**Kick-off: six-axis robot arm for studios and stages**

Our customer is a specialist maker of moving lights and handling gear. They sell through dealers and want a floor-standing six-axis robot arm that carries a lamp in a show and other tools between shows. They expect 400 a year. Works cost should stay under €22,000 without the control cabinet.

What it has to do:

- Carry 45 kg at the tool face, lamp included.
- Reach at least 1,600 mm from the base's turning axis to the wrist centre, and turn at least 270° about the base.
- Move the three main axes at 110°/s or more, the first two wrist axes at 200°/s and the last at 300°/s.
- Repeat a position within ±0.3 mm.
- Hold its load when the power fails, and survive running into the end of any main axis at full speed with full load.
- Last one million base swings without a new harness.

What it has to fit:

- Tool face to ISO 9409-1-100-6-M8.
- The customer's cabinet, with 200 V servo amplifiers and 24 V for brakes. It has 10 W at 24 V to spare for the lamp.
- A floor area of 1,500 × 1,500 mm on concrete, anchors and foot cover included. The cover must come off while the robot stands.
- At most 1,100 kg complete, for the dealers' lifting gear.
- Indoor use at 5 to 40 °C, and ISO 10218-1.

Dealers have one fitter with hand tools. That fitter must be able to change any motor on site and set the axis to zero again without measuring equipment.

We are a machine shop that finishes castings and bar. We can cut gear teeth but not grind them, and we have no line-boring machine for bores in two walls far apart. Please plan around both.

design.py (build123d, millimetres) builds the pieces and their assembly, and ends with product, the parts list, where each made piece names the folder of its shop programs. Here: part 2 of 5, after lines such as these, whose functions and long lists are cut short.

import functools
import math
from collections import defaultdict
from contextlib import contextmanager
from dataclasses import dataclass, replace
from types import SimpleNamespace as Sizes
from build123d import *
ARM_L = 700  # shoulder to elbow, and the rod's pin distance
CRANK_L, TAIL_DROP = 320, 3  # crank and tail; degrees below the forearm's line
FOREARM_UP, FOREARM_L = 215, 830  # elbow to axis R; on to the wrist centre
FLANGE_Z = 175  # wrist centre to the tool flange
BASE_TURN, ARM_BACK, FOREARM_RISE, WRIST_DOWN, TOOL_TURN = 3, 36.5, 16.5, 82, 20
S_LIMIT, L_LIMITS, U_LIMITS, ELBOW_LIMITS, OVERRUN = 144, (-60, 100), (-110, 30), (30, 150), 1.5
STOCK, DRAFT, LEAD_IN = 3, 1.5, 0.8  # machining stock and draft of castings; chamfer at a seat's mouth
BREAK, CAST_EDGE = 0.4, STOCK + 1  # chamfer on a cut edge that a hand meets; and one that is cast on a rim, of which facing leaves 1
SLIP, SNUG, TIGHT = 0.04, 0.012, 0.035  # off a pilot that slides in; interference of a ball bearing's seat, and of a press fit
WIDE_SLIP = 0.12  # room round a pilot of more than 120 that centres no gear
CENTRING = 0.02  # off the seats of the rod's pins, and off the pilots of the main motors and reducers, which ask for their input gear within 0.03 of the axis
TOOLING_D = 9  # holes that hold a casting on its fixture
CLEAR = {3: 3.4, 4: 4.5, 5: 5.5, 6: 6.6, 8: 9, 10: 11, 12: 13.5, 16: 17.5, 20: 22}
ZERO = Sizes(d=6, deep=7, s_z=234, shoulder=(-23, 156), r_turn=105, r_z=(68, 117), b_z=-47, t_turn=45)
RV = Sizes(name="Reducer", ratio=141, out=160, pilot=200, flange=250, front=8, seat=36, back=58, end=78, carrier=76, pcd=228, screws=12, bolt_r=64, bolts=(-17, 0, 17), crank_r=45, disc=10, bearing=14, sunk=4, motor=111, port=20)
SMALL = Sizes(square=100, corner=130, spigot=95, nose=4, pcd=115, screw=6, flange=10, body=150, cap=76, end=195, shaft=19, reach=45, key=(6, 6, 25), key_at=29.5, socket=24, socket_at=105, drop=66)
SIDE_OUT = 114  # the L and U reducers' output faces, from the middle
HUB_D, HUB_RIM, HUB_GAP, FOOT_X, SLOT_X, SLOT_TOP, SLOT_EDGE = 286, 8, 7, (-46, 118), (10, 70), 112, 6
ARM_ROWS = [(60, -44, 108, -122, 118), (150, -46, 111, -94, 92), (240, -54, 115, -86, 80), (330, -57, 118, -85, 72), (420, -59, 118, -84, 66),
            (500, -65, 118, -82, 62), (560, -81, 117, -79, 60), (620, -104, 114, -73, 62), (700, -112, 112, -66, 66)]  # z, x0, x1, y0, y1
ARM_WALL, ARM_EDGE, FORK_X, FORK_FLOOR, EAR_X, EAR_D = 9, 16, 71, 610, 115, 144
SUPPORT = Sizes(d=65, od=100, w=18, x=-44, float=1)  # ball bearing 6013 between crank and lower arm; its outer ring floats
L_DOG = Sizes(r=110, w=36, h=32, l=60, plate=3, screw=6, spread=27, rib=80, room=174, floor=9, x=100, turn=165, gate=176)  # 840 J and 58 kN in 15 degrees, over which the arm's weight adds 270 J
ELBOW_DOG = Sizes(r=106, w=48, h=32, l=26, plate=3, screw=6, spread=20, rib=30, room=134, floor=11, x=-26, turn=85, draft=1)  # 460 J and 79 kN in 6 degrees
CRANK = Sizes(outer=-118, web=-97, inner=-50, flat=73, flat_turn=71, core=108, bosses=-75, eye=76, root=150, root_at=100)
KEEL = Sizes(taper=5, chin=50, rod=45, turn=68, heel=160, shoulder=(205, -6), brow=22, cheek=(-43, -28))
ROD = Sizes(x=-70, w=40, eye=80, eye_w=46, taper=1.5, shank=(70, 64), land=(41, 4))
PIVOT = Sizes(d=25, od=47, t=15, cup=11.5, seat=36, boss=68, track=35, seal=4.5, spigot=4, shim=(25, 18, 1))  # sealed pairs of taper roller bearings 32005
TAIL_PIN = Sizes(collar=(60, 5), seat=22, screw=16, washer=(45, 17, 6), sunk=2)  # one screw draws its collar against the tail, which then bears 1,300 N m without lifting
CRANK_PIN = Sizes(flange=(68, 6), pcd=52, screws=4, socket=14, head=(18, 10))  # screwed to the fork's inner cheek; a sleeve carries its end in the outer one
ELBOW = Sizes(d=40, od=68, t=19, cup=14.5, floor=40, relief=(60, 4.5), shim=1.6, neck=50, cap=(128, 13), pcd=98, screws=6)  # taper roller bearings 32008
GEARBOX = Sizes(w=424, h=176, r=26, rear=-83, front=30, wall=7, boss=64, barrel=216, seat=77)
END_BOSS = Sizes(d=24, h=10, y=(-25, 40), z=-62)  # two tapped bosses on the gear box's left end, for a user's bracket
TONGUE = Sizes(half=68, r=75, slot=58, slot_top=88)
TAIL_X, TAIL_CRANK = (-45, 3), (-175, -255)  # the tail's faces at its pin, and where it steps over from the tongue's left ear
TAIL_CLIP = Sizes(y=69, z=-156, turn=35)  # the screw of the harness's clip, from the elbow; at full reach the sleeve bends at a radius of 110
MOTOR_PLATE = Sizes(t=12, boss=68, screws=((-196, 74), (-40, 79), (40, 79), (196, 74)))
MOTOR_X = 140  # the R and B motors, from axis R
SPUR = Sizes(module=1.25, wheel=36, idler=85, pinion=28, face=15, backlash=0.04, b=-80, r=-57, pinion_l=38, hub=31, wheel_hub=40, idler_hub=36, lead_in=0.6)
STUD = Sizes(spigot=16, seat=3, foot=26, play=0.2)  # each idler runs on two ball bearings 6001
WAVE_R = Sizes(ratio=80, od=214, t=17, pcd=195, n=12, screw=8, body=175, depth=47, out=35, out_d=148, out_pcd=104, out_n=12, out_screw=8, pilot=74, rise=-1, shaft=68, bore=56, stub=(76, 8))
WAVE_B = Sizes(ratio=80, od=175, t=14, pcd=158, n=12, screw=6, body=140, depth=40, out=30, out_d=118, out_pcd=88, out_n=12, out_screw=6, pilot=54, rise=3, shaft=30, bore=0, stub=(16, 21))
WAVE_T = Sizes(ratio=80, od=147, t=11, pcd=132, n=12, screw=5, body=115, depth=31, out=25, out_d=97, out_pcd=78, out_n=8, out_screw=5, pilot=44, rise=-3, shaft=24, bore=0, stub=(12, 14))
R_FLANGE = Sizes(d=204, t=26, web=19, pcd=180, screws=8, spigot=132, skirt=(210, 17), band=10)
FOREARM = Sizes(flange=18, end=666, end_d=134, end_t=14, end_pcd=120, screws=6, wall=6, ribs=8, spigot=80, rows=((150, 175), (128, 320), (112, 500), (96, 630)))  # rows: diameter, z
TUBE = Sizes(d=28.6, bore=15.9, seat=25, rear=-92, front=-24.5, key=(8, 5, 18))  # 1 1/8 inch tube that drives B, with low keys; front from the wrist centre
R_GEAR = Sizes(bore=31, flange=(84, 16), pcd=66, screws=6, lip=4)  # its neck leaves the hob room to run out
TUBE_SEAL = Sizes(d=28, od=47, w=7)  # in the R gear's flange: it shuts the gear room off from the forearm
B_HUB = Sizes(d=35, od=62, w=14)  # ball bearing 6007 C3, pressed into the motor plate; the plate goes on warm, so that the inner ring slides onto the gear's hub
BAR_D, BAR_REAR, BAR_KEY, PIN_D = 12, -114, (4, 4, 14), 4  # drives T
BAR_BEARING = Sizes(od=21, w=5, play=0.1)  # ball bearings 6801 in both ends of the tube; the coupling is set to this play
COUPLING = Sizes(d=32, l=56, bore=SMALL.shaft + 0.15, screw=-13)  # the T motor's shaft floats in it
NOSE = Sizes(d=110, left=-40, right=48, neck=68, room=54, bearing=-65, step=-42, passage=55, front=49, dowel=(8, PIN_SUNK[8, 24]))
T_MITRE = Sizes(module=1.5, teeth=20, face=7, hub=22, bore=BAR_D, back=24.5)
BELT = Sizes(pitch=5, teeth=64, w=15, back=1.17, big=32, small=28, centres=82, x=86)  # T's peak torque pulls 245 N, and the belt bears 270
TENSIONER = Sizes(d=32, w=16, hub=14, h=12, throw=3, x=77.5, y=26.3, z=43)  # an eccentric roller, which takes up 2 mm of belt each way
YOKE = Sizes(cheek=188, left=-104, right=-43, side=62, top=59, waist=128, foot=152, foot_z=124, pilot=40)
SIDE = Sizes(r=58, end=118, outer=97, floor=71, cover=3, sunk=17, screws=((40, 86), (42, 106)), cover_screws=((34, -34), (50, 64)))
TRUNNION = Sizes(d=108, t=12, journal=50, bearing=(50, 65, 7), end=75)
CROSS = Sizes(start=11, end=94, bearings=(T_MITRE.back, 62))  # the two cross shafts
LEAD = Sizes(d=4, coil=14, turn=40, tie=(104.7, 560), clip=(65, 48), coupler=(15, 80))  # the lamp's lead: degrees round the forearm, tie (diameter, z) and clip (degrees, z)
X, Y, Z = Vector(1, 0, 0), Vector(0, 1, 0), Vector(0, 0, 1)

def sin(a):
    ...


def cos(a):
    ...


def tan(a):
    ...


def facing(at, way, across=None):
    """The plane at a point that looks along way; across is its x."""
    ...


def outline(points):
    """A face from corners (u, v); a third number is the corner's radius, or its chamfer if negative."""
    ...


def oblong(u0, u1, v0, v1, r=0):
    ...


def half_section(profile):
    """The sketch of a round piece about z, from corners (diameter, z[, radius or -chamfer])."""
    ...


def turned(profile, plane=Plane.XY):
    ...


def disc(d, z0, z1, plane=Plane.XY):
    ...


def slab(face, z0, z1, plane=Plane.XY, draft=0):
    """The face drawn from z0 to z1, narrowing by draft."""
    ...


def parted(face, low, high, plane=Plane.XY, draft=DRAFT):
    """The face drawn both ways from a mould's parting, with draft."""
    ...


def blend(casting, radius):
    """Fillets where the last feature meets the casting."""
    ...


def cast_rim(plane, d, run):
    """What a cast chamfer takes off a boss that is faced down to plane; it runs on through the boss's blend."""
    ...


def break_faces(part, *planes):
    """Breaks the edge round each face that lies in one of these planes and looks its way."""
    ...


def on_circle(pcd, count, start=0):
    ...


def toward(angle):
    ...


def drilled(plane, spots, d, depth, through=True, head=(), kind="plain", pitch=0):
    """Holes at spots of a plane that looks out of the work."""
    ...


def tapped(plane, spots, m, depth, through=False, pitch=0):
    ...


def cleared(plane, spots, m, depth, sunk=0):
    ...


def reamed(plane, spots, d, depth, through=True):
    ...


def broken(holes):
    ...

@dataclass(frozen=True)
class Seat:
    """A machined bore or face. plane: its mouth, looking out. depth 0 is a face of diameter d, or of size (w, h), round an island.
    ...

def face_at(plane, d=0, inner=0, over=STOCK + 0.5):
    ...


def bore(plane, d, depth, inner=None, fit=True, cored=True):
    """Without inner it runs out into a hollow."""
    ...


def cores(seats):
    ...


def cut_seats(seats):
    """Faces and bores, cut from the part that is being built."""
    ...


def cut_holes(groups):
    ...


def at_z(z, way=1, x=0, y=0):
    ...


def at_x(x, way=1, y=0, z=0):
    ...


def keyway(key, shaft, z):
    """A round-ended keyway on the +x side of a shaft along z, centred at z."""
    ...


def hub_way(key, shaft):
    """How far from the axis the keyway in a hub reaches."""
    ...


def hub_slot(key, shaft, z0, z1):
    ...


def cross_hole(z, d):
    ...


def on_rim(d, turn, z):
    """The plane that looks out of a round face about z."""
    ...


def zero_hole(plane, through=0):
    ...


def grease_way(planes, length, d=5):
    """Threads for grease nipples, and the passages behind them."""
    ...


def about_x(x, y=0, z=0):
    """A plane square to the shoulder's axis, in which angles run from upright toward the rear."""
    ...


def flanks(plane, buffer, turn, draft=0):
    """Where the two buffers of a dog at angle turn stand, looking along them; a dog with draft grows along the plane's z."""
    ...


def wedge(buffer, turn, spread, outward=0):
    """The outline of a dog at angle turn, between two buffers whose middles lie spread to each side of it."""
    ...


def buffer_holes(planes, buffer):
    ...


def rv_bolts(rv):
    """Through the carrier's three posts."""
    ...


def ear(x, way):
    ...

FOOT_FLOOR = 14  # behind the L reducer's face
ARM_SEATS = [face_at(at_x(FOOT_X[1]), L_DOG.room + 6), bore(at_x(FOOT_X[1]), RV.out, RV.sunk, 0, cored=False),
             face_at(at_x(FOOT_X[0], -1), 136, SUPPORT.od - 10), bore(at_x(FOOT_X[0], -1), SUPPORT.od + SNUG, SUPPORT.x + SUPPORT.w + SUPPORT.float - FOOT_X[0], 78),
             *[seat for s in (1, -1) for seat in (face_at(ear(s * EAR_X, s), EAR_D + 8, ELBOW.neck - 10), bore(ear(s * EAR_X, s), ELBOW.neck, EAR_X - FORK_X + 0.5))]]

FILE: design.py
ARM_HOLES = {
    "tooling": [h for x, s in ((FOOT_X[1] + 2, 1), (FOOT_X[0] - 16, -1)) for h in drilled(at_x(x, s), [(0, s * z) for z in (250, 340, 430)], TOOLING_D, 22)],
    "reducer": tapped(at_x(SIDE_OUT), rv_bolts(RV), 12, SIDE_OUT - SLOT_X[1], True),
    "right pin": tapped(ear(EAR_X, 1), on_circle(ELBOW.pcd, ELBOW.screws), 8, 22),
    "left pin": tapped(ear(-EAR_X, -1), on_circle(ELBOW.pcd, ELBOW.screws), 8, 22),
    "zero": zero_hole(at_x(ARM_ROWS[1][2] + 1, 1, *ZERO.shoulder), ARM_WALL + 3),
    "clips": [h for z, x, *_ in ARM_ROWS[4:6] for h in tapped(at_x(x - 1, -1, 40, z), [(0, 0)], 6, ARM_WALL + 2, True)],  # for a user's leads
    "nipple": tapped(at_x(SIDE_OUT), [(0, 0)], 6, FOOT_FLOOR, True)}  # the L reducer's grease goes in from the slot, and out at the adapter


def arm_body(rows, wall=0):
    return Solid.make_loft([(Pos(0, 0, z) * oblong(x0 + wall, x1 - wall, y0 + wall, y1 - wall, ARM_EDGE - wall)).outer_wire() for z, x0, x1, y0, y1 in rows])


def hub_pocket(dog, floor, face, low, high):
    """The room in one face of the hub, with the two ribs that its dog meets at the angles low and high"""
    pocket = turned([(dog.room, face), (dog.room, floor, 4), (HUB_D - 2 * HUB_RIM, floor, 4), (HUB_D - 2 * HUB_RIM, face)], at_x(0)).split(Plane.XY.offset(SLOT_TOP - 12), Keep.BOTTOM)
    ribs = [Rot(0, 0, turn + s * (OVERRUN + dog.spread)) * oblong(0, HUB_D, *sorted((s * dog.l / 2, s * (dog.l / 2 + dog.rib)))) for turn, s in ((low, -1), (high, 1))]
    return pocket.cut(*[slab(rib, -HUB_D, HUB_D, about_x(0)) for rib in ribs])


@functools.cache
def lower_arm_casting():
    with BuildPart() as arm:
        add(arm_body(ARM_ROWS))
        add(turned([(0, FOOT_X[0] - STOCK), (130, FOOT_X[0] - STOCK), (130, FOOT_X[0]), (HUB_D, FOOT_X[0], 4), (HUB_D, FOOT_X[1] - HUB_GAP, 5), (L_DOG.room - 0.5, FOOT_X[1] - HUB_GAP),
                    (L_DOG.room - 1, FOOT_X[1] + STOCK), (0, FOOT_X[1] + STOCK)], at_x(0)))
        add(disc(EAR_D, -EAR_X - STOCK, EAR_X + STOCK, ear(0, 1)))
        blend(arm, 6)
        add([cast_rim(ear(s * EAR_X, s), EAR_D, 6) for s in (1, -1)], mode=Mode.SUBTRACT)
        add(arm_body([*ARM_ROWS[1:-2], (FORK_FLOOR - 16, -92, 115, -76, 60)], ARM_WALL), mode=Mode.SUBTRACT)
        add(slab(outline([(SLOT_X[0], -160), (SLOT_X[1], -160), (SLOT_X[1], SLOT_TOP, 8), (SLOT_X[0], SLOT_TOP, 8)]), -170, 170, Plane.XZ), mode=Mode.SUBTRACT)
        blend(arm, SLOT_EDGE)
        add(slab(outline([(-FORK_X, FORK_FLOOR, 10), (FORK_X, FORK_FLOOR, 10), (FORK_X, ARM_L + 90), (-FORK_X, ARM_L + 90)]), -170, 170, Plane.XZ), mode=Mode.SUBTRACT)
        blend(arm, SLOT_EDGE)
        add(slab(oblong(SLOT_X[0] + 4, SLOT_X[1] - 4, -62, 50, 20), SLOT_TOP - 12, ARM_ROWS[1][0] + 8), mode=Mode.SUBTRACT)  # ways for the harness
        add(slab(oblong(-40, 56, -52, 38, 20), FORK_FLOOR - 24, FORK_FLOOR + 2), mode=Mode.SUBTRACT)
        add(slab(oblong(-35, 101, -84, 68, 10), SLOT_TOP + 13, ARM_ROWS[1][0] + 8), mode=Mode.SUBTRACT)
        add(disc(84, FOOT_X[0], SIDE_OUT - FOOT_FLOOR, at_x(0)), mode=Mode.SUBTRACT)
        add(hub_pocket(L_DOG, SLOT_X[1] + L_DOG.floor, FOOT_X[1], *[L_DOG.turn + lean for lean in L_LIMITS]), mode=Mode.SUBTRACT)
        add(hub_pocket(ELBOW_DOG, SLOT_X[0] - ELBOW_DOG.floor, FOOT_X[0] - 6, *[ELBOW_DOG.turn + TAIL_DROP + angle for angle in ELBOW_LIMITS]), mode=Mode.SUBTRACT)
        gate = Rot(0, 0, L_DOG.turn - ARM_BACK) * oblong(L_DOG.room / 2 + 4, HUB_D, -L_DOG.gate / 2, L_DOG.gate / 2)  # through which the cheek's dog enters
        add(slab(gate, -FOOT_X[1], -SLOT_X[1] - L_DOG.floor, about_x(0)), mode=Mode.SUBTRACT)
        add(cores(ARM_SEATS), mode=Mode.SUBTRACT)
    return arm.part


def make_lower_arm():
    with BuildPart() as arm:
        add(lower_arm_casting())
        cut_seats(ARM_SEATS)
        cut_holes(ARM_HOLES)
    return arm.part


# The crank's y points to its pin
JOURNAL_END = SUPPORT.x + SUPPORT.w + 2
CRANK_DOG, CRANK_DOG_TURN = about_x(ELBOW_DOG.x), 90 + ELBOW_DOG.turn
CRANK_BUFFERS = flanks(CRANK_DOG, ELBOW_DOG, CRANK_DOG_TURN, ELBOW_DOG.draft)
CRANK_ZERO = Vector(*ZERO.shoulder).rotate(Axis.Z, TAIL_DROP - 90)  # in line with the cheek's hole when the forearm hangs plumb
FORK_FACE, CRANK_PIN_SCREWS = at_x(KEEL.cheek[1], 1, CRANK_L), on_circle(CRANK_PIN.pcd, CRANK_PIN.screws, 45)
CRANK_SEATS = [face_at(at_x(CRANK.outer, -1), 196), bore(at_x(CRANK.outer, -1), RV.out, RV.sunk, 0, cored=False),
               Seat(at_x(SUPPORT.x), 84, island=SUPPORT.d + SNUG, over=JOURNAL_END - SUPPORT.x, fit=True), face_at(FORK_FACE, CRANK.eye + 4),
               bore(FORK_FACE, PIVOT.seat, KEEL.cheek[1] - KEEL.cheek[0] + 0.5, cored=False), bore(at_x(CRANK.outer, -1, CRANK_L), PIVOT.seat, CRANK.web - CRANK.outer + 0.5, cored=False)]
CRANK_HOLES = {
    "tooling": drilled(at_x(CRANK.web), [(185, 34), (0, 115), (-112, 0), (70, -90)], TOOLING_D, CRANK.web - CRANK.outer - HUB_GAP),
    "reducer": tapped(facing((-SIDE_OUT, 0, 0), -X, -Y), rv_bolts(RV), 12, 28),
    "pin": tapped(FORK_FACE, CRANK_PIN_SCREWS, 6, KEEL.cheek[1] - KEEL.cheek[0], True),
    "buffers": buffer_holes(CRANK_BUFFERS, ELBOW_DOG),
    "zero": zero_hole(at_x(CRANK.outer + HUB_GAP, -1, CRANK_ZERO.X, CRANK_ZERO.Y), CRANK.web - CRANK.outer - HUB_GAP),
    **grease_way([at_x(JOURNAL_END)], JOURNAL_END - CRANK.inner + 4)}  # the U reducer's grease goes in through the journal, and out at the adapter


def crank_hollow():
    """The cored room in the hub, with its print."""
    mouth = CRANK.outer - STOCK
    return turned([(0, mouth - 40), (80, mouth - 40), (84, mouth - 1), (84, CRANK.outer + HUB_GAP), (50, CRANK.inner - 4, 14), (0, CRANK.inner - 4)], at_x(0))


def rod_sweep():
    """Where the rod swings in the fork; at full reach it lies along the drum's flat."""
    return Pos(CRANK_L, 0) * Rot(0, 0, KEEL.turn) * oblong(-KEEL.rod, CRANK_L, -CRANK_L, CRANK_L)


@functools.cache
def crank_casting():
    face, web, plane, dog = CRANK.outer + HUB_GAP, CRANK.web, at_x(0), ELBOW_DOG
    tip_y, slope = CRANK_L + CRANK.eye / 2, (CRANK.root - CRANK.eye) / 2 / (CRANK_L - CRANK.root_at)
    root, run = CRANK.root / 2, tip_y - CRANK.root_at
    lever = outline([(CRANK.root_at, -root), (tip_y, run * tan(KEEL.taper) - root, KEEL.chin), (tip_y, root - run * slope, CRANK.eye / 2), (CRANK.root_at, root)])
    brow = Vector(KEEL.shoulder) + toward(KEEL.brow) * CRANK_L
    folded_arm = outline([(0, -HUB_D / 2), (KEEL.heel, -HUB_D / 2), (*KEEL.shoulder, 30), (brow.X, brow.Y), (0, HUB_D / 2)])
    with BuildPart() as fork:
        add(slab(lever, face, KEEL.cheek[1], plane, DRAFT))
        add(slab(folded_arm, KEEL.cheek[1] + 1, CRANK.inner, plane, DRAFT), mode=Mode.SUBTRACT)
        add(slab(rod_sweep(), KEEL.cheek[0], web, plane, DRAFT), mode=Mode.SUBTRACT)
        add(turned([(0, KEEL.cheek[1]), (CRANK_PIN.flange[0] + 2, KEEL.cheek[1]), (CRANK_PIN.flange[0] + 1, KEEL.cheek[1] + STOCK), (0, KEEL.cheek[1] + STOCK)], at_x(0, 1, CRANK_L)))
    drums = []
    for inset in (0, 11):  # the drum has a flat where the rod passes
        with BuildSketch() as drum:
            Circle(HUB_D / 2 - 0.6 - inset)
            with Locations(Rot(0, 0, CRANK.flat_turn) * Pos(CRANK.flat - inset + 100, 0)):
                Rectangle(200, 400, mode=Mode.SUBTRACT)
            fillet(drum.vertices(), 20 - inset)
        drums.append(drum.sketch.face())
    with BuildPart() as crank:
        add([slab(Face(Wire.make_circle(HUB_D / 2)), face, web, plane, DRAFT), fork.part])
        add(slab(drums[0], web, CRANK.inner, plane, DRAFT))
        add(slab(drums[1], CRANK.inner, web, plane, DRAFT), mode=Mode.SUBTRACT)
        add(turned([(0, web), (CRANK.core + 3, web), (CRANK.core, CRANK.inner, 3), (80, CRANK.inner), (72, JOURNAL_END + STOCK), (0, JOURNAL_END + STOCK)], plane))
        add([Rot(turn, 0, 0) * slab(oblong(24, RV.bolt_r + 14, -33, 33, 14), web, CRANK.bosses, plane, DRAFT) for turn in (0, 120, 240)])  # pads for the reducer's bolts
        blend(crank, 3)
        add([slab(wedge(dog, CRANK_DOG_TURN, dog.spread), 0, z, CRANK_DOG, draft) for z, draft in ((-dog.h / 2, dog.draft), (dog.x - web, -dog.draft))])
        add(slab(wedge(dog, CRANK_DOG_TURN, dog.spread, 6), dog.x - CRANK.inner, dog.x - web, CRANK_DOG, -dog.draft))  # the dog is tied to the drum
        add(turned([(0, face), (PIVOT.boss + 4, face), (PIVOT.boss + 2, CRANK.outer), (0, CRANK.outer)], at_x(0, 1, CRANK_L)))
        add(turned([(0, face), (190, face), (188, CRANK.outer - STOCK), (0, CRANK.outer - STOCK)], plane))
        add(crank_hollow(), mode=Mode.SUBTRACT)
    return crank.part


def make_crank():
    with BuildPart() as crank:
        add(crank_casting())
        cut_seats(CRANK_SEATS)
        cut_holes(CRANK_HOLES)
    return crank.part


ROD_FACE, ROD_LAND = ROD.eye_w / 2, ROD.land[1] / 2  # from the middle to an eye's face, and to the backs of its cups
ROD_SEATS = [seat for z in (0, ARM_L) for s in (1, -1) for seat in (face_at(at_x(s * ROD_FACE, s, 0, z), ROD.eye + 8, 30), bore(at_x(s * ROD_FACE, s, 0, z), PIVOT.od - TIGHT, ROD_FACE - ROD_LAND, 30))] + [
    bore(at_x(ROD_LAND, 1, 0, z), ROD.land[0], 2 * ROD_LAND + 0.5, fit=False) for z in (0, ARM_L)]
ROD_HOLES = {"tooling": drilled(at_x(ROD.w / 2 - 1), [(0, z) for z in (70, ARM_L / 2, ARM_L - 70)], TOOLING_D, ROD.w - 2),
             **grease_way([facing((0, ROD.eye / 2, z), Y) for z in (0, ARM_L)], (ROD.eye - ROD.land[0]) / 2 + 0.5, 3)}


@functools.cache
def rod_casting():
    (root, waist), half = ROD.shank, ROD_FACE + STOCK
    with BuildPart() as rod:
        rows = ((10, root), (ARM_L / 4, (root + waist) / 2), (ARM_L / 2, waist), (ARM_L * 3 / 4, (root + waist) / 2), (ARM_L - 10, root))
        loft([Pos(0, 0, z) * outline([(-ROD.w / 2 + 1, 0.7 - h / 2, 6), (0, -h / 2), (ROD.w / 2 - 1, 0.7 - h / 2, 6), (ROD.w / 2 - 1, h / 2 - 0.7, 6), (0, h / 2), (1 - ROD.w / 2, h / 2 - 0.7, 6)]) for z, h in rows])
        for z in (0, ARM_L):
            add(turned([(0, -half), (ROD.eye - ROD.taper, -half), (ROD.eye, 0), (ROD.eye - ROD.taper, half), (0, half)], at_x(0, 1, 0, z)))
            add(turned([(0, -half), (PIVOT.od - 2 * STOCK, -half), (ROD.land[0] - 2 * STOCK, 0), (PIVOT.od - 2 * STOCK, half), (0, half)], at_x(0, 1, 0, z)), mode=Mode.SUBTRACT)
    return rod.part


def make_rod():
    with BuildPart() as rod:
        add(rod_casting())
        cut_seats(ROD_SEATS)
        break_faces(rod, at_x(ROD_FACE), at_x(-ROD_FACE, -1))
        cut_holes(ROD_HOLES)
    return rod.part


# Rod pivots, z from the tail's face toward the rod. The cones slide on the pin, and the shim under the cap or the sleeve is picked to preload them
PIVOT_IN, PIVOT_OUT = (TAIL_X[0] - ROD.x + s * (ROD_LAND + PIVOT.t) for s in (-1, 1))  # the backs of the two cones
PIN_SEAT, PIN_JOURNAL = PIVOT.seat - CENTRING, PIVOT.d - SNUG
PIN_FOOT, PIN_END = -TAIL_PIN.collar[1] - TAIL_PIN.seat, PIVOT_OUT + PIVOT.spigot
CRANK_PIN_FACE, CRANK_PIN_END = TAIL_X[0] - KEEL.cheek[1], PIVOT_OUT + CRANK_PIN.socket
CRANK_PIN_BACK = CRANK_PIN_FACE - CRANK_PIN.flange[1]


def journal_profile(end):
    """The seal's track, and the journal of both cones."""
    return [(PIVOT.track, 0), (PIVOT.track, PIVOT_IN, -1), (PIN_JOURNAL, PIVOT_IN), (PIN_JOURNAL, end, -1.5), (0, end)]


ROD_PIN_PROFILE = [(0, PIN_FOOT), (PIN_SEAT, PIN_FOOT, -1), (PIN_SEAT, -TAIL_PIN.collar[1]), (TAIL_PIN.collar[0], -TAIL_PIN.collar[1], -0.5), (TAIL_PIN.collar[0], 0, -0.5), *journal_profile(PIN_END)]
ROD_PIN_HOLES = {"cap": tapped(at_z(PIN_END), [(0, 0)], 10, 21), "tail": tapped(at_z(PIN_FOOT, -1), [(0, 0)], TAIL_PIN.screw, 25)}
CRANK_PIN_PROFILE = [(0, CRANK_PIN_BACK), (CRANK_PIN.flange[0], CRANK_PIN_BACK, -1), (CRANK_PIN.flange[0], CRANK_PIN_FACE, -0.5), (PIN_SEAT, CRANK_PIN_FACE), (PIN_SEAT, -LEAD_IN), *journal_profile(CRANK_PIN_END)]
CRANK_PIN_HOLES = {"sleeve": tapped(at_z(CRANK_PIN_END), [(0, 0)], 10, 21), "fork": cleared(at_z(CRANK_PIN_BACK, -1), CRANK_PIN_SCREWS, 6, CRANK_PIN.flange[1])}
CAP_FLOOR, CAP_BRIM, ROD_CAP_T = PIVOT.spigot + PIVOT.shim[2], ROD_FACE - ROD_LAND - PIVOT.t + 0.5, 11
ROD_CAP_PROFILE = [(PIVOT.d + SLIP, 0, -0.5), (PIVOT.track, 0, -1), (PIVOT.track, CAP_BRIM), (64, CAP_BRIM, -0.3), (64, ROD_CAP_T, -2), (CLEAR[10], ROD_CAP_T), (CLEAR[10], CAP_FLOOR), (PIVOT.d + SLIP, CAP_FLOOR)]
# The sleeve floats along its bore, so its screw doesn't draw the fork together
SLEEVE_FLOOR, SLEEVE_L = CRANK_PIN.socket + PIVOT.shim[2], TAIL_X[0] - PIVOT_OUT - CRANK.outer
SLEEVE_HEAD = SLEEVE_L - CRANK_PIN.head[1]
CRANK_SLEEVE_PROFILE = [(PIVOT.d, 0, -0.5), (PIVOT.track, 0, -1), (PIVOT.track, PIVOT_IN), (PIN_SEAT, PIVOT_IN + LEAD_IN), (PIN_SEAT, SLEEVE_L, -0.5), (CRANK_PIN.head[0], SLEEVE_L, -0.5), (CRANK_PIN.head[0], SLEEVE_HEAD),
                        (CLEAR[10], SLEEVE_HEAD), (CLEAR[10], SLEEVE_FLOOR), (PIVOT.d, SLEEVE_FLOOR)]


def make_rod_pin():
    with BuildPart() as pin:
        revolve(half_section(ROD_PIN_PROFILE), Axis.Z)
        cut_holes(ROD_PIN_HOLES)
    return pin.part


def make_crank_pin():
    with BuildPart() as pin:
        revolve(half_section(CRANK_PIN_PROFILE), Axis.Z)
        cut_holes(CRANK_PIN_HOLES)
    return pin.part


def make_crank_sleeve():
    with BuildPart() as sleeve:
        revolve(half_section(CRANK_SLEEVE_PROFILE), Axis.Z)
    return sleeve.part


def make_rod_cap():
    with BuildPart() as cap:
        revolve(half_section(ROD_CAP_PROFILE), Axis.Z)
    return cap.part


# Elbow pin, z outward from the shim under its cap; it slides into its cone, and grease reaches the rollers through it
ELBOW_CAP_X = EAR_X + ELBOW.shim
ELBOW_STEP, ELBOW_TIP = ELBOW.floor + ELBOW.t - ELBOW_CAP_X, ELBOW.floor + 1 - ELBOW_CAP_X
ELBOW_PIN_PROFILE = [(0, ELBOW_TIP), (ELBOW.d - SNUG, ELBOW_TIP, -1.5), (ELBOW.d - SNUG, ELBOW_STEP), (ELBOW.neck - SLIP, ELBOW_STEP, -1), (ELBOW.neck - SLIP, 0), (ELBOW.cap[0], 0, -0.5), (*ELBOW.cap, -3), (0, ELBOW.cap[1])]
ELBOW_SCREWS = on_circle(ELBOW.pcd, ELBOW.screws)
ELBOW_PIN_HOLES = {"ear": broken(cleared(at_z(ELBOW.cap[1]), ELBOW_SCREWS, 8, ELBOW.cap[1], 8)), "nipple": tapped(at_z(ELBOW.cap[1]), [(0, 0)], 6, 10),
                   "passage": drilled(at_z(ELBOW_TIP, -1), [(0, 0)], 10, -ELBOW_TIP, False)}


def make_elbow_pin():
    with BuildPart() as pin:
        revolve(half_section(ELBOW_PIN_PROFILE), Axis.Z)
        cut_holes(ELBOW_PIN_HOLES)
    return pin.part


def make_elbow_shim():
    """It lies between the ear and the pin's cap, and is ground to the gap that is measured there, less the bearings' preload"""
    with BuildPart() as shim:
        with BuildSketch():
            Circle(ELBOW.cap[0] / 2 - 1)
            Circle(ELBOW.neck / 2 + 0.5, mode=Mode.SUBTRACT)
            with Locations(*ELBOW_SCREWS):
                Circle(CLEAR[8] / 2, mode=Mode.SUBTRACT)
        extrude(amount=ELBOW.shim)
    return shim.part


# ================================================================ upper arm
TAIL_Y, TAIL_Z = -FOREARM_UP - CRANK_L * sin(TAIL_DROP), -CRANK_L * cos(TAIL_DROP)
TAIL_FACE, TAIL_BACK = at_x(TAIL_X[0], -1, TAIL_Y, TAIL_Z), at_x(TAIL_X[1] - TAIL_PIN.sunk, 1, TAIL_Y, TAIL_Z)
TAIL_GRIP = TAIL_X[1] - TAIL_PIN.sunk - TAIL_X[0] + PIN_FOOT  # from the washer to the pin's foot
PLATE_SCREWS = [(x, s * y) for x, y in MOTOR_PLATE.screws for s in (1, -1)]
PLATE_DOWELS = [(-(GEARBOX.w / 2 - 12), 52), (GEARBOX.w / 2 - 12, -52)]
END_BOSSES = [at_x(-GEARBOX.w / 2 - END_BOSS.h, -1, y, END_BOSS.z) for y in END_BOSS.y]
PLATE_JACKS = [(x, -y) for x, y in PLATE_DOWELS]  # threads that push the plate off its dowels
BARREL_CLIP = facing(toward(LEAD.clip[0]) * GEARBOX.barrel / 2 + Z * LEAD.clip[1], toward(LEAD.clip[0]), toward(LEAD.clip[0] + 90))
TAIL_CLIP_PLANE = facing((-TONGUE.slot / 2, TAIL_CLIP.y - FOREARM_UP, TAIL_CLIP.z), X, (0, -cos(TAIL_CLIP.turn), -sin(TAIL_CLIP.turn)))
CASING_SEATS = [Seat(at_z(GEARBOX.rear, -1), size=(GEARBOX.w + 24, GEARBOX.h + 24)),
                face_at(at_z(GEARBOX.seat), GEARBOX.barrel + 6, WAVE_R.body - 10), bore(at_z(GEARBOX.seat), WAVE_R.body, WAVE_R.depth + 2, WAVE_R.body - 26),
                *[seat for s in (1, -1) for seat in (face_at(at_x(s * TONGUE.half, s, -FOREARM_UP), 108, ELBOW.od - 10), bore(at_x(s * TONGUE.half, s, -FOREARM_UP), ELBOW.od - TIGHT, TONGUE.half - ELBOW.floor, 0),
                                                     bore(at_x(s * ELBOW.floor, s, -FOREARM_UP), *ELBOW.relief, 0, fit=False, cored=False))],  # room for the cage
                face_at(TAIL_FACE, PIVOT.boss + 6), bore(TAIL_FACE, TAIL_PIN.collar[0] + 1, TAIL_PIN.collar[1], 0, fit=False, cored=False), bore(TAIL_FACE.offset(-TAIL_PIN.collar[1]), PIVOT.seat, TAIL_PIN.seat + 1, 0, cored=False),
                bore(at_x(TAIL_X[1], 1, TAIL_Y, TAIL_Z), TAIL_PIN.washer[0] + 3, TAIL_PIN.sunk, 0, fit=False, cored=False)]
CASING_HOLES = {
    "tooling": drilled(at_x(-TONGUE.slot / 2), [(-FOREARM_UP + 62, -112), (-FOREARM_UP + 40, -168)], TOOLING_D, TONGUE.half - 2 - TONGUE.slot / 2),
    "pin": cleared(TAIL_BACK, [(0, 0)], TAIL_PIN.screw, TAIL_GRIP - 1),
    "zero": zero_hole(on_rim(GEARBOX.barrel, ZERO.r_turn, ZERO.r_z[0])),
    "grease": tapped(at_z(GEARBOX.front + 5), [(s * (MOTOR_X + 10), 0) for s in (1, -1)], 10, GEARBOX.wall + 5, True, 1),
    "reducer": tapped(at_z(GEARBOX.seat), on_circle(WAVE_R.pcd, WAVE_R.n), WAVE_R.screw, 21),
    "bosses": [h for plane in END_BOSSES for h in tapped(plane, [(0, 0)], 6, 9)],
    "clip": tapped(BARREL_CLIP, [(0, 0)], 4, 10), "harness": tapped(TAIL_CLIP_PLANE, [(0, 0)], 6, 14),
    "plate": tapped(at_z(GEARBOX.rear, -1), PLATE_SCREWS, 6, 14),
    "dowels": reamed(at_z(GEARBOX.rear, -1), [(x, -y) for x, y in PLATE_DOWELS], 6, 11, False)}


def gearbox_outline(inset=0):
    return oblong(inset - GEARBOX.w / 2, GEARBOX.w / 2 - inset, inset - GEARBOX.h / 2, GEARBOX.h / 2 - inset, GEARBOX.r - inset)

@functools.cache
def elbow_casing_casting():
    rear, e, r = GEARBOX.rear - STOCK, -FOREARM_UP, TONGUE.r
    with BuildPart() as box:
        extrude(Pos(0, 0, rear) * gearbox_outline(), amount=GEARBOX.front - rear)
        fillet(box.edges().group_by(Axis.Z)[-1], 12)
    with BuildPart() as room:
        extrude(Pos(0, 0, rear - 1) * gearbox_outline(GEARBOX.wall), amount=GEARBOX.front - GEARBOX.wall - rear + 1)
        fillet(room.edges().group_by(Axis.Z)[-1], 6)
        add([disc(17, rear - 2, rear + 45, at_z(0, 1, x, y)) for x, y in PLATE_SCREWS + PLATE_DOWELS + PLATE_JACKS], mode=Mode.SUBTRACT)
    with BuildPart() as tongue:
        extrude(Plane.YZ * outline([(e - r, r, r), (e - r, -r, r), (-60, -r), (-60, r)]), amount=TONGUE.half - 2, both=True)
        fillet(tongue.edges().filter_by(lambda edge: abs(edge.center().X) > 1 and edge.center().Y < -61), 6)
    with BuildPart() as tail:  # it grows out of the whole left ear, which is solid
        extrude(Plane.YZ * outline([(e + 8, -50), (e + 26, -108, 40), (TAIL_Y - 44, TAIL_Z - 42, 30), (TAIL_Y + 40, TAIL_Z - 42, 30), (e + 104, -130, 40), (e + 116, -50)]), amount=TONGUE.half, both=True)
        (near, far), end = TAIL_CRANK, TAIL_Z - 50
        extrude(Plane.XZ * outline([(2 - TONGUE.half, 0), (2 - TONGUE.half, near, 60), (TAIL_X[0] + 1, far, 60), (TAIL_X[0] + 1, end), (TAIL_X[1], end), (TAIL_X[1], far - 10, 60), (-TONGUE.slot / 2, near - 10, 60), (-TONGUE.slot / 2, 0)]),
                amount=2 * FOREARM_UP, both=True, mode=Mode.INTERSECT)
    with BuildPart() as casing:
        add([box.part, tongue.part])
        add(turned([(0, -20), (GEARBOX.barrel - 30, -20), (GEARBOX.barrel, 10, 20), (GEARBOX.barrel, GEARBOX.seat + STOCK), (0, GEARBOX.seat + STOCK)]))
        blend(casing, 3)
        add(tail.part)
        add(disc(PIVOT.boss, TAIL_X[0] - STOCK, TAIL_X[1], at_x(0, 1, TAIL_Y, TAIL_Z)))
        add(disc(102, -TONGUE.half - STOCK, TONGUE.half + STOCK, at_x(0, 1, e)))
        add([turned([(0, -END_BOSS.h - 2), (END_BOSS.d + 2, -END_BOSS.h - 2), (END_BOSS.d, 0, 3), (0, 0)], plane) for plane in END_BOSSES])
        add([turned([(0, 0), (GEARBOX.boss + 4, 0), (GEARBOX.boss, GEARBOX.front + 5, 3), (0, GEARBOX.front + 5)], at_z(0, 1, s * (MOTOR_X + 10))) for s in (1, -1)])
        blend(casing, 3)
        add(cast_rim(at_z(GEARBOX.seat), GEARBOX.barrel, 3), mode=Mode.SUBTRACT)
        add(room.part, mode=Mode.SUBTRACT)
        add(disc(WAVE_R.body - 24, 0, GEARBOX.seat), mode=Mode.SUBTRACT)
        half = TONGUE.slot / 2
        add(slab(outline([(-half, e - r - 5), (half, e - r - 5), (half, e + TONGUE.slot_top, 14), (-half, e + TONGUE.slot_top, 14)]), -r - 1, r + 5), mode=Mode.SUBTRACT)  # way for the harness
        with BuildSketch(mode=Mode.PRIVATE) as hollow:  # the right ear is cored from the slot
            add(outline([(e + 12 - r, r - 12, r - 12), (e + 12 - r, 12 - r, r - 12), (e + TONGUE.slot_top - 12, 12 - r, 8), (e + TONGUE.slot_top - 12, r - 12, 8)]))
            with Locations((e, 0)):
                Circle(ELBOW.od / 2 + 12, mode=Mode.SUBTRACT)
        add(slab(hollow.sketch.face(), 0, TONGUE.half - 14, Plane.YZ), mode=Mode.SUBTRACT)
        roof, floor = e + TONGUE.slot_top + 12, GEARBOX.wall - GEARBOX.h / 2  # the tongue's root is cored from the gear room
        add(slab(oblong(roof, floor + 14, 13 - r, 12, 8), 6 - half, TONGUE.half - 14, Plane.YZ), mode=Mode.SUBTRACT)
        add(cores(CASING_SEATS), mode=Mode.SUBTRACT)
    return casing.part


def make_elbow_casing():
    with BuildPart() as casing:
        add(elbow_casing_casting())
        cut_seats(CASING_SEATS)
        break_faces(casing, at_z(GEARBOX.rear, -1))
        cut_holes(CASING_HOLES)
    return casing.part


MOTOR_Z = GEARBOX.rear - MOTOR_PLATE.t
T_MOTOR_Z = MOTOR_Z - MOTOR_PLATE.boss
MOTOR_SEATS = [(-MOTOR_X, MOTOR_Z), (MOTOR_X, MOTOR_Z), (0, T_MOTOR_Z)]  # R, B, T
WHEEL_GAP, PINION_GAP = (SPUR.module * (teeth + SPUR.idler) / 2 for teeth in (SPUR.wheel, SPUR.pinion))  # from an idler to its wheel, and to its pinion
IDLER_TURN = math.degrees(math.acos((MOTOR_X ** 2 + WHEEL_GAP ** 2 - PINION_GAP ** 2) / (2 * MOTOR_X * WHEEL_GAP)))
IDLERS = on_circle(2 * WHEEL_GAP, 2, 180 + IDLER_TURN)  # R, B
STUD_SEATS = [bore(at_z(GEARBOX.rear, 1, x, y), STUD.spigot, STUD.seat, 0, cored=False) for x, y in IDLERS]
STUD_SUNK = 2.5
PLATE_SEATS = [Seat(at_z(GEARBOX.rear), size=(GEARBOX.w + 24, GEARBOX.h + 24)), bore(at_z(GEARBOX.rear), B_HUB.od - SNUG, B_HUB.w, 48),
               *[seat for x, z in MOTOR_SEATS for seat in (face_at(at_z(z, -1, x), SMALL.corner + 8, SMALL.spigot - 10), bore(at_z(z, -1, x), SMALL.spigot, *((MOTOR_PLATE.t + 0.5,) if x else (SMALL.nose + 2, 70))))]]
MOTOR_PLATE_HOLES = {
    "casing": cleared(at_z(MOTOR_Z + 2, -1), PLATE_SCREWS, 6, MOTOR_PLATE.t - 2),
    "dowels": reamed(at_z(GEARBOX.rear), PLATE_DOWELS, 6, MOTOR_PLATE.t - 2),
    "jacks": tapped(at_z(GEARBOX.rear), PLATE_JACKS, 6, MOTOR_PLATE.t - 2, True),
    "studs": cleared(at_z(MOTOR_Z, -1), [(x, -y) for x, y in IDLERS], 6, MOTOR_PLATE.t - STUD.seat, STUD_SUNK),
    **{name: tapped(at_z(z, -1, x), on_circle(SMALL.pcd, 4, 45), SMALL.screw, *((MOTOR_PLATE.t, True) if x else (16,))) for name, (x, z) in zip("RBT", MOTOR_SEATS)}}


@functools.cache
def motor_plate_casting():
    front, web = GEARBOX.rear + STOCK, MOTOR_Z + 2
    with BuildPart() as plate:
        add(slab(gearbox_outline(), front, web, draft=DRAFT))
        for x, z in MOTOR_SEATS:
            add(turned([(0, web), (SMALL.corner + (2 if x else 6), web), (SMALL.corner + 1, z - STOCK, -CAST_EDGE), (0, z - STOCK)], at_z(0, 1, x)))
        add(cores(PLATE_SEATS[2:]), mode=Mode.SUBTRACT)
        add(turned([(0, front), (53, front), (54.5, web - 10), (74, web - 10, 6), (80, T_MOTOR_Z), (0, T_MOTOR_Z)]), mode=Mode.SUBTRACT)  # room for the coupling
    return plate.part


def make_motor_plate():
    with BuildPart() as plate:
        add(motor_plate_casting())
        cut_seats(PLATE_SEATS + STUD_SEATS)
        break_faces(plate, at_z(GEARBOX.rear))
        cut_holes(MOTOR_PLATE_HOLES)
    return plate.part


def involute(teeth, module, backlash, radius):
    """Half a tooth's thickness at a radius, as an angle; pressure angle 20 degrees."""
    base = teeth * module / 2 * cos(20)
    roll = math.acos(base / max(radius, base))
    return math.degrees((math.pi * module / 2 - backlash) / (teeth * module) + tan(20) - math.radians(20) - math.tan(roll) + roll)


def spur_gear(profile, teeth):
    """A turned blank with its teeth from z = 0; one tooth points along x."""
    r, m = teeth * SPUR.module / 2, SPUR.module
    flank = [(radius, involute(teeth, m, SPUR.backlash, radius)) for radius in (r - 1.25 * m, r, r + m + 0.3)]
    left, right = ([(radius * cos(a), radius * sin(a)) for radius, half in flank for a in [turn + way * half]] for turn, way in ((0, 1), (360 / teeth, -1)))
    with BuildPart() as gear:
        revolve(half_section(profile), Axis.Z)
        with BuildSketch() as gap:
            with BuildLine():
                ThreePointArc(*left)
                ThreePointArc(*right)
                Line(left[0], right[0])
                Line(left[2], right[2])
            make_face()
        tooth_gap = extrude(gap.sketch, amount=SPUR.face, dir=Z, mode=Mode.PRIVATE)
        with PolarLocations(0, teeth):
            add(tooth_gap, mode=Mode.SUBTRACT)
    return gear.part


def tip(teeth):
    return SPUR.module * (teeth + 2)


def toothed_rim(teeth):
    """Both ends of the teeth are chamfered, so that they find each other as the gears are pushed together."""
    return [(tip(teeth), z, -SPUR.lead_in) for z in (0, SPUR.face)]


R_INPUT = GEARBOX.seat - WAVE_R.depth - WAVE_R.stub[1]  # the end of the R reducer's hollow input shaft
R_GEAR_L = R_INPUT - SPUR.r
R_GEAR_SCREWS = on_circle(R_GEAR.pcd, R_GEAR.screws)
R_GEAR_NECK = R_GEAR_L - R_GEAR.flange[1]  # where the flange begins
PINION_PROFILE = [(SMALL.shaft, 0, -0.5), *toothed_rim(SPUR.pinion), (SPUR.hub, SPUR.face), (SPUR.hub, SPUR.pinion_l, -1), (SMALL.shaft, SPUR.pinion_l, -0.5)]
B_HUB_STEP = GEARBOX.rear - SPUR.b
B_GEAR_END = SPUR.face + 6
B_GEAR_PROFILE = [(TUBE.seat, B_HUB_STEP - B_HUB.w, -0.5), (B_HUB.d + SNUG, B_HUB_STEP - B_HUB.w, -1), (B_HUB.d + SNUG, B_HUB_STEP), (SPUR.wheel_hub, B_HUB_STEP), (SPUR.wheel_hub, 0),
                  *toothed_rim(SPUR.wheel), (SPUR.wheel_hub, SPUR.face), (SPUR.wheel_hub, B_GEAR_END, -1), (TUBE.seat, B_GEAR_END, -0.5)]
R_GEAR_PROFILE = [(R_GEAR.bore, 0, -0.5), *toothed_rim(SPUR.wheel), (SPUR.wheel_hub, SPUR.face), (SPUR.wheel_hub, R_GEAR_NECK), (R_GEAR.flange[0], R_GEAR_NECK, -1), (R_GEAR.flange[0], R_GEAR_L + R_GEAR.lip, -0.5),
                  (WAVE_R.stub[0], R_GEAR_L + R_GEAR.lip, -0.5), (WAVE_R.stub[0], R_GEAR_L), (TUBE_SEAL.od, R_GEAR_L, -0.8), (TUBE_SEAL.od, R_GEAR_L - TUBE_SEAL.w - 1), (R_GEAR.bore, R_GEAR_L - TUBE_SEAL.w - 1)]
CROSS_SEAT = 28 - SNUG  # ball bearings 6001
IDLER_PROFILE = [(CROSS_SEAT, 0, -0.5), *toothed_rim(SPUR.idler), (SPUR.idler_hub, SPUR.face), (SPUR.idler_hub, SPUR.pinion_l, -1),
                 (CROSS_SEAT, SPUR.pinion_l, -0.5), (CROSS_SEAT, SPUR.pinion_l - 8), (24, SPUR.pinion_l - 8), (24, 8), (CROSS_SEAT, 8)]
STUD_FOOT, STUD_STEP = 0.5 - STUD.seat, SPUR.b - GEARBOX.rear  # z from the motor plate's face
STUD_END = STUD_STEP + SPUR.pinion_l + STUD.play
STUD_PROFILE = [(0, STUD_FOOT), (STUD.spigot - 2 * SNUG, STUD_FOOT, -0.5), (STUD.spigot - 2 * SNUG, 0), (STUD.foot, 0, -0.3), (STUD.foot, STUD_STEP - 1, -0.3), (16, STUD_STEP - 1), (16, STUD_STEP),
                (12 - SNUG, STUD_STEP), (12 - SNUG, STUD_END, -0.5), (0, STUD_END)]
STUD_HOLES = {"plate": tapped(at_z(STUD_FOOT, -1), [(0, 0)], 6, 11), "washer": tapped(at_z(STUD_END), [(0, 0)], 5, 9)}
PINION_SET = facing((0, SPUR.hub / 2, (SPUR.face + SPUR.pinion_l) / 2), Y)  # the set screw stands square to the key
PINION_HOLES = {"set screw": tapped(PINION_SET, [(0, 0)], 5, (SPUR.hub - SMALL.shaft) / 2 + 0.5, True)}
R_GEAR_HOLES = {"reducer": cleared(at_z(R_GEAR_NECK, -1), R_GEAR_SCREWS, 4, R_GEAR.flange[1])}


def make_wrist_pinion():
    with BuildPart() as gear:
        add(spur_gear(PINION_PROFILE, SPUR.pinion))
        add(hub_slot(SMALL.key, SMALL.shaft, 0, SPUR.pinion_l), mode=Mode.SUBTRACT)
        cut_holes(PINION_HOLES)
    return gear.part


def make_idler_gear():
    with BuildPart() as gear:
        add(spur_gear(IDLER_PROFILE, SPUR.idler))
    return gear.part


def make_idler_stud():
    with BuildPart() as stud:
        revolve(half_section(STUD_PROFILE), Axis.Z)
        cut_holes(STUD_HOLES)
    return stud.part


def make_b_gear():
    with BuildPart() as gear:
        add(spur_gear(B_GEAR_PROFILE, SPUR.wheel))
        add(hub_slot(TUBE.key, TUBE.seat, B_HUB_STEP - B_HUB.w, B_GEAR_END), mode=Mode.SUBTRACT)
    return gear.part


def make_r_gear():
    with BuildPart() as gear:
        add(spur_gear(R_GEAR_PROFILE, SPUR.wheel))
        cut_holes(R_GEAR_HOLES)
    return gear.part


R_OUT = GEARBOX.seat + WAVE_R.out
ROOT_Z = R_OUT + R_FLANGE.t
R_SKIRT = R_FLANGE.skirt[1]  # it covers the reducer's screws
R_FLANGE_PROFILE = [(WAVE_R.shaft + 2, WAVE_R.rise + 0.1, -0.3), (WAVE_R.pilot - SLIP, WAVE_R.rise + 0.1, -0.3), (WAVE_R.pilot - SLIP, 0), (R_FLANGE.skirt[0], 0), (R_FLANGE.skirt[0], -R_SKIRT, -0.5), (GEARBOX.barrel, -R_SKIRT, -0.5),
                    (GEARBOX.barrel, R_FLANGE.band, -1), (R_FLANGE.d, R_FLANGE.band), (R_FLANGE.d, R_FLANGE.t, -1),
                    (R_FLANGE.spigot - WIDE_SLIP, R_FLANGE.t), (R_FLANGE.spigot - WIDE_SLIP, R_FLANGE.t + 4, -0.8), (120, R_FLANGE.t + 4, -0.5), (120, R_FLANGE.web), (WAVE_R.shaft + 2, R_FLANGE.web, -0.5)]
R_FLANGE_HOLES = {"reducer": cleared(at_z(R_FLANGE.web), on_circle(WAVE_R.out_pcd, WAVE_R.out_n), WAVE_R.out_screw, R_FLANGE.web),
                  "forearm": tapped(at_z(R_FLANGE.t), on_circle(R_FLANGE.pcd, R_FLANGE.screws, 22.5), 8, 19),
                  "zero": zero_hole(on_rim(GEARBOX.barrel, ZERO.r_turn, ZERO.r_z[1] - R_OUT))}


def make_r_flange():
    with BuildPart() as flange:
        revolve(half_section(R_FLANGE_PROFILE), Axis.Z)
        cut_holes(R_FLANGE_HOLES)
    return flange.part


ROOT_SCREWS = on_circle(R_FLANGE.pcd, R_FLANGE.screws, 22.5)
END_SCREWS, END_DOWELS = on_circle(FOREARM.end_pcd, FOREARM.screws, 30), on_circle(FOREARM.end_pcd, 2)
FOREARM_SEATS = [face_at(at_z(ROOT_Z, -1), R_FLANGE.d + 6, R_FLANGE.spigot - 10), bore(at_z(ROOT_Z, -1), R_FLANGE.spigot, 6, 120),
                 face_at(at_z(FOREARM.end), FOREARM.end_d + 6, FOREARM.spigot - 10), bore(at_z(FOREARM.end), FOREARM.spigot, 6, 68)]
FOREARM_HOLES = {"root": cleared(at_z(ROOT_Z + FOREARM.flange), ROOT_SCREWS, 8, FOREARM.flange), "nose": tapped(at_z(FOREARM.end), END_SCREWS, 6, FOREARM.end_t + 2, True),
                 "dowels": reamed(at_z(FOREARM.end), END_DOWELS, 6, FOREARM.end_t + 2)}


@functools.cache
def forearm_casting():
    root, face, end, rows = ROOT_Z - STOCK, ROOT_Z + FOREARM.flange, FOREARM.end + STOCK, FOREARM.rows
    neck = FOREARM.end - FOREARM.end_t
    with BuildPart() as arm:
        add(turned([(124, root), (R_FLANGE.d, root, -CAST_EDGE), (R_FLANGE.d, face, 4), (rows[0][0] + 4, face, 5), *[(d, z, 150) for d, z in rows[1:]], (rows[-1][0], neck - 3, 3), (FOREARM.end_d, neck, 2), (FOREARM.end_d, end, -CAST_EDGE),
                    (72, end), (72, neck + 2), (rows[-1][0] - 2 * FOREARM.wall, neck - 4), *[(d - 2 * FOREARM.wall, z, 20) for d, z in rows[::-1]], (124, face, 10)]))
        rib = outline([(rows[0][0] / 2 - 2, face - 2), (R_FLANGE.d / 2 - 6, face - 2), (R_FLANGE.d / 2 - 6, face + 8, 8), (rows[1][0] / 2 - 2, rows[1][1] - 10)])
        rib = slab(rib, -6, 6, Plane.XZ) & slab(oblong(0, R_FLANGE.d, -5.5, 5.5), face - 2, rows[1][1], draft=1)
        add([Rot(0, 0, 360 * k / FOREARM.ribs) * rib for k in range(FOREARM.ribs)])
    return arm.part


def make_forearm():
    with BuildPart() as forearm:
        add(forearm_casting())
        cut_seats(FOREARM_SEATS)
        cut_holes(FOREARM_HOLES)
    return forearm.part


TUBE_END = FOREARM_L + TUBE.front
TUBE_SHOULDERS = (SPUR.b + B_GEAR_END + 1, FOREARM_L + NOSE.bearing)  # the nose's bearing locates the tube; it floats in the B gear
TUBE_KEYS = (SPUR.b + 10, TUBE_SHOULDERS[1] + 25)
TUBE_TRACK = R_INPUT + 3  # where the seal's track ends
BAR_SEAT = BAR_BEARING.od - SNUG
TUBE_PROFILE = [(BAR_SEAT, TUBE.rear, -0.3), (TUBE.seat - 2 * SNUG, TUBE.rear, -0.5), (TUBE.seat - 2 * SNUG, TUBE_SHOULDERS[0]), (TUBE_SEAL.d, TUBE_SHOULDERS[0], -0.8), (TUBE_SEAL.d, TUBE_TRACK), (TUBE.d, TUBE_TRACK + 1),
                (TUBE.d, TUBE_SHOULDERS[1]), (TUBE.seat + SNUG, TUBE_SHOULDERS[1]), (TUBE.seat + SNUG, TUBE_SHOULDERS[1] + 15), (TUBE.seat - 2 * SNUG, TUBE_SHOULDERS[1] + 16), (TUBE.seat - 2 * SNUG, TUBE_END, -0.5),
                (BAR_SEAT, TUBE_END, -0.3), (BAR_SEAT, TUBE_END - BAR_BEARING.w), (TUBE.bore, TUBE_END - BAR_BEARING.w, -1), (TUBE.bore, TUBE.rear + BAR_BEARING.w, -1), (BAR_SEAT, TUBE.rear + BAR_BEARING.w)]


def make_b_drive_tube():
    with BuildPart() as tube:
        revolve(half_section(TUBE_PROFILE), Axis.Z)
        add([keyway(TUBE.key, TUBE.seat, z) for z in TUBE_KEYS], mode=Mode.SUBTRACT)
    return tube.part


MITRE_PIN = T_MITRE.back - 4  # the cross pin of a small mitre gear, from its apex
COUPLING_FRONT = TUBE.rear - BAR_BEARING.play
BAR_END = FOREARM_L - CROSS.start
BAR_HOLES, BAR_KEY_Z = {"pin": cross_hole(FOREARM_L - MITRE_PIN, BAR_D)}, COUPLING_FRONT + COUPLING.screw + 2
CROSS_PROFILE = [(0, CROSS.start), (BAR_D, CROSS.start, -0.5), (BAR_D, CROSS.end, -0.5), (0, CROSS.end)]
PULLEY_START = CROSS.bearings[1] + 8
PULLEY_PIN = PULLEY_START + 4
CROSS_HOLES = {"pins": cross_hole(MITRE_PIN, BAR_D) + cross_hole(PULLEY_PIN, BAR_D)}
COUPLING_PROFILE = [(COUPLING.bore, -COUPLING.l, -0.5), (COUPLING.d, -COUPLING.l, -0.8), (COUPLING.d, -6, -0.8), (22, -6), (22, -0.5), (17, -0.5), (17, 0), (BAR_D, 0, -0.3), (BAR_D, -23), (COUPLING.bore, -23)]
COUPLING_HOLES = {"set screw": tapped(facing((COUPLING.d / 2, 0, COUPLING.screw), X), [(0, 0)], 5, COUPLING.d / 2 - hub_way(BAR_KEY, BAR_D), True)}


def make_t_drive_bar():
    with BuildPart() as bar:
        add(disc(BAR_D, BAR_REAR, BAR_END))
        chamfer(bar.edges().filter_by(GeomType.CIRCLE), 0.5)
        add(keyway(BAR_KEY, BAR_D, BAR_KEY_Z), mode=Mode.SUBTRACT)
        cut_holes(BAR_HOLES)
    return bar.part


def make_cross_shaft():
    with BuildPart() as shaft:
        revolve(half_section(CROSS_PROFILE), Axis.Z)
        cut_holes(CROSS_HOLES)
    return shaft.part


def coupling_slot():
    """The motor's key drives in a slot that is open at the end."""
    w = SMALL.key[0]
    return slab(outline([(-w / 2, -COUPLING.l - 1), (w / 2, -COUPLING.l - 1), (w / 2, -24, w / 2), (-w / 2, -24, w / 2)]), 0, COUPLING.d, Plane.YZ)


def make_t_coupling():
    with BuildPart() as sleeve:
        revolve(half_section(COUPLING_PROFILE), Axis.Z)
        add([coupling_slot(), hub_slot(BAR_KEY, BAR_D, -24, 0)], mode=Mode.SUBTRACT)
        cut_holes(COUPLING_HOLES)
    return sleeve.part


# ================================================================ wrist
NOSE_REAR = FOREARM.end - FOREARM_L
NOSE_BOLTS = [(s * WAVE_B.out_pcd / 2 * cos(a), WAVE_B.out_pcd / 2 * sin(a)) for s in (1, -1) for a in (-30, 0, 30)]
NOSE_DOWELS = on_circle(WAVE_B.out_pcd, 2, 45)  # two diamond pins take B's torque, 1,150 N m at the most, and leave the centring to the pilot; the other six threads of the reducer lie over the nose's bore
NOSE_CAP = 40  # the sealing cap in the front bore
NOSE_LOCK = NOSE.bearing + 15 + 2.6  # the 6205's outer ring slides into its seat, and two set screws stand in front of it
NOSE_SEATS = [Seat(at_z(NOSE_REAR, -1), FOREARM.end_d + 6, island=FOREARM.spigot - SLIP, over=5, fit=True), bore(at_z(NOSE.front), NOSE.passage, NOSE.front - NOSE.step, 38),
              bore(at_z(NOSE.step), 52 + SNUG, NOSE.step - NOSE.bearing, 38), Seat(at_z(NOSE.front), size=(NOSE.d, 74)),
              *[seat for x, s in ((NOSE.left, -1), (NOSE.right, 1)) for seat in (face_at(at_x(x, s), NOSE.d + 12, NOSE.room - 10), bore(at_x(x, s), NOSE.room, abs(x) + 0.5))]]
NOSE_HOLES = {"forearm": cleared(at_z(NOSE_REAR + 12), END_SCREWS, 6, 12), "bolts": cleared(at_x(NOSE.right), NOSE_BOLTS, 6, NOSE.right - NOSE.left),
              "dowels": reamed(at_z(NOSE_REAR + 12), END_DOWELS, 6, 12), "reducer": reamed(at_x(NOSE.left, -1), [(y, -z) for y, z in NOSE_DOWELS], *NOSE.dowel, False),
              "lock": [h for s in (1, -1) for h in tapped(facing((0, s * 38, NOSE_LOCK), Y * s), [(0, 0)], 5, 12, True)],
              "grease": [h for out in (Vector(0, s * cos(15), s * sin(15)) for s in (1, -1)) for h in tapped(facing(out * NOSE.d / 2 + X * 4, out), [(0, 0)], 10, (NOSE.d - NOSE.room) / 2, True, 1)]}


@functools.cache
def wrist_nose_casting():
    face = NOSE_REAR + 12
    with BuildPart() as nose:
        add(disc(NOSE.d, -NOSE.d, NOSE.d, at_x(0)) & parted(oblong(NOSE.left - STOCK, NOSE.right + STOCK, -NOSE.d, NOSE.d), -NOSE.d, NOSE.d, Plane.XZ, 1))
        add(turned([(0, NOSE_REAR - 5 - STOCK), (FOREARM.spigot + 2 * STOCK, NOSE_REAR - 5 - STOCK), (FOREARM.spigot + 2 * STOCK, NOSE_REAR - STOCK), (FOREARM.end_d, NOSE_REAR - STOCK, -CAST_EDGE), (FOREARM.end_d, face, 2), (88, face, 5),
                    (NOSE.neck, face + 34, 60), (NOSE.neck, NOSE.front - 6), (NOSE.neck - 8, NOSE.front + STOCK), (0, NOSE.front + STOCK)]))
        blend(nose, 5)
        add(parted(oblong(-NOSE.d, NOSE.d, -2 * NOSE.d, NOSE.front + STOCK), -NOSE.d, NOSE.d, Plane.XZ, 1), mode=Mode.INTERSECT)
        add(turned([(0, NOSE_REAR - 10), (64, NOSE_REAR - 10), (64, face), (42, face + 44), (42, 0), (0, 0)]), mode=Mode.SUBTRACT)
        add(cores(NOSE_SEATS), mode=Mode.SUBTRACT)
    return nose.part


def make_wrist_nose():
    with BuildPart() as nose:
        add(wrist_nose_casting())
        cut_seats(NOSE_SEATS)
        cut_holes(NOSE_HOLES)
    return nose.part


B_SEAT = NOSE.left - WAVE_B.out + WAVE_B.t  # where the B reducer's flange bears on the cheek
T_SEAT = FLANGE_Z - 12 - WAVE_T.out
SIDE_SCREWS = [(s * y, z) for y, z in SIDE.screws for s in (1, -1)]
YOKE_SEATS = [face_at(at_x(YOKE.left, -1), YOKE.cheek + 6, WAVE_B.od - 10), bore(at_x(YOKE.left, -1), WAVE_B.od + 2, B_SEAT - YOKE.left, WAVE_B.body - 10, fit=False), bore(at_x(B_SEAT, -1), WAVE_B.body, NOSE.left + 2 - B_SEAT, 110),
              Seat(at_x(YOKE.side, 1, 0, 80), size=(170, 2 * (SIDE.end + 2 - 80))), bore(at_x(YOKE.side, 1, 0, BELT.centres), YOKE.pilot, YOKE.side - 8),
              face_at(at_z(T_SEAT), YOKE.foot + 6, WAVE_T.body - 10), bore(at_z(T_SEAT), WAVE_T.body, WAVE_T.depth + 1, 30)]
YOKE_HOLES = {"B reducer": tapped(at_x(B_SEAT, -1), on_circle(WAVE_B.pcd, WAVE_B.n, 15), WAVE_B.screw, YOKE.right - B_SEAT + 2),
              "T reducer": tapped(at_z(T_SEAT), on_circle(WAVE_T.pcd, WAVE_T.n), WAVE_T.screw, T_SEAT - YOKE.foot_z - 1),
              "side": tapped(at_x(YOKE.side), SIDE_SCREWS, 6, 14), "zero": zero_hole(on_rim(YOKE.foot, ZERO.t_turn, T_SEAT - 6)),
              "grease": [h for s in (1, -1) for h in tapped(facing((-6, s * 61, 96), Y * s), [(0, 0)], 10, 27, True, 1)]}


@functools.cache
def wrist_yoke_casting():
    top, half, end = YOKE.top, YOKE.waist / 2, T_SEAT + STOCK
    with BuildPart() as yoke:
        add(turned([(0, YOKE.left - STOCK), (YOKE.cheek, YOKE.left - STOCK, -CAST_EDGE), (YOKE.cheek, YOKE.right, 4), (0, YOKE.right)], at_x(0)))
        add(slab(outline([(-19, top, 6), (19, top, 6), (half - 5, 88, 14), (half, YOKE.foot_z + 4), (-half, YOKE.foot_z + 4), (5 - half, 88, 14)]), YOKE.right - 4, YOKE.side + STOCK, Plane.YZ))
        add(Solid.make_loft([(Pos(0, 0, z) * oblong(x, YOKE.right - 2, -y, y, 10)).outer_wire() for z, x, y in ((50, YOKE.left + 6, 74), (YOKE.foot_z + 4, -72, 50))], True))
        add(turned([(0, YOKE.foot_z - 4), (YOKE.foot - 10, YOKE.foot_z - 4), (YOKE.foot, YOKE.foot_z + 2, 4), (YOKE.foot, end, -CAST_EDGE), (0, end)]))
        add(turned([(0, BELT.centres - 17.5), (38, BELT.centres - 17.5, 4), (38, T_SEAT), (0, T_SEAT)]), mode=Mode.SUBTRACT)  # gear room
        add(slab(oblong(-34, 22, -34, 34, 16), BELT.centres - 1, T_SEAT), mode=Mode.SUBTRACT)
        add(cores(YOKE_SEATS), mode=Mode.SUBTRACT)
    return yoke.part


def make_wrist_yoke():
    with BuildPart() as yoke:
        add(wrist_yoke_casting())
        cut_seats(YOKE_SEATS)
        cut_holes(YOKE_HOLES)
    return yoke.part


TENSIONER_BOSS = at_x(TENSIONER.x, 1, TENSIONER.y, TENSIONER.z + TENSIONER.throw)
SIDE_COVER_SCREWS = [(s * y, z) for y, z in SIDE.cover_screws for s in (1, -1)]
SIDE_SEATS = [Seat(at_x(SIDE.outer, 1, 0, 30), size=(150, 210)), bore(at_x(SIDE.outer), TRUNNION.bearing[1] - 5, SIDE.outer - YOKE.side + 0.5, fit=False),
              bore(at_x(CROSS.bearings[1] + 8, 1, 0, BELT.centres), CROSS_SEAT, 8, 0, cored=False),
              Seat(at_x(YOKE.side, -1, 0, BELT.centres), 300, island=YOKE.pilot - SLIP, over=YOKE.side - CROSS.bearings[0], fit=True),
              bore(at_x(CROSS.bearings[0], -1, 0, BELT.centres), CROSS_SEAT, 8, 0, cored=False),
              bore(at_x(YOKE.side, -1), TRUNNION.bearing[1] + SNUG, TRUNNION.bearing[2] + 1, 50, cored=False),  # this bearing floats; the B reducer locates the yoke
              face_at(TENSIONER_BOSS, 24)]
SIDE_HOLES = {"yoke": cleared(at_x(SIDE.outer), SIDE_SCREWS, 6, SIDE.outer - YOKE.side, SIDE.sunk), "cover": tapped(at_x(SIDE.outer), SIDE_COVER_SCREWS, 4, 10),
              "shaft": drilled(at_x(CROSS.bearings[1], 1, 0, BELT.centres), [(0, 0)], 23, CROSS.bearings[1] - CROSS.bearings[0] - 8), "tensioner": tapped(TENSIONER_BOSS, [(0, 0)], 4, 10),
              "zero": zero_hole(at_x(SIDE.outer, 1, 0, ZERO.b_z), SIDE.outer - YOKE.side)}


def side_outline():
    return outline([(-SIDE.r, -SIDE.r, SIDE.r - 2), (SIDE.r, -SIDE.r, SIDE.r - 2), (SIDE.r, SIDE.end, 16), (-SIDE.r, SIDE.end, 16)])
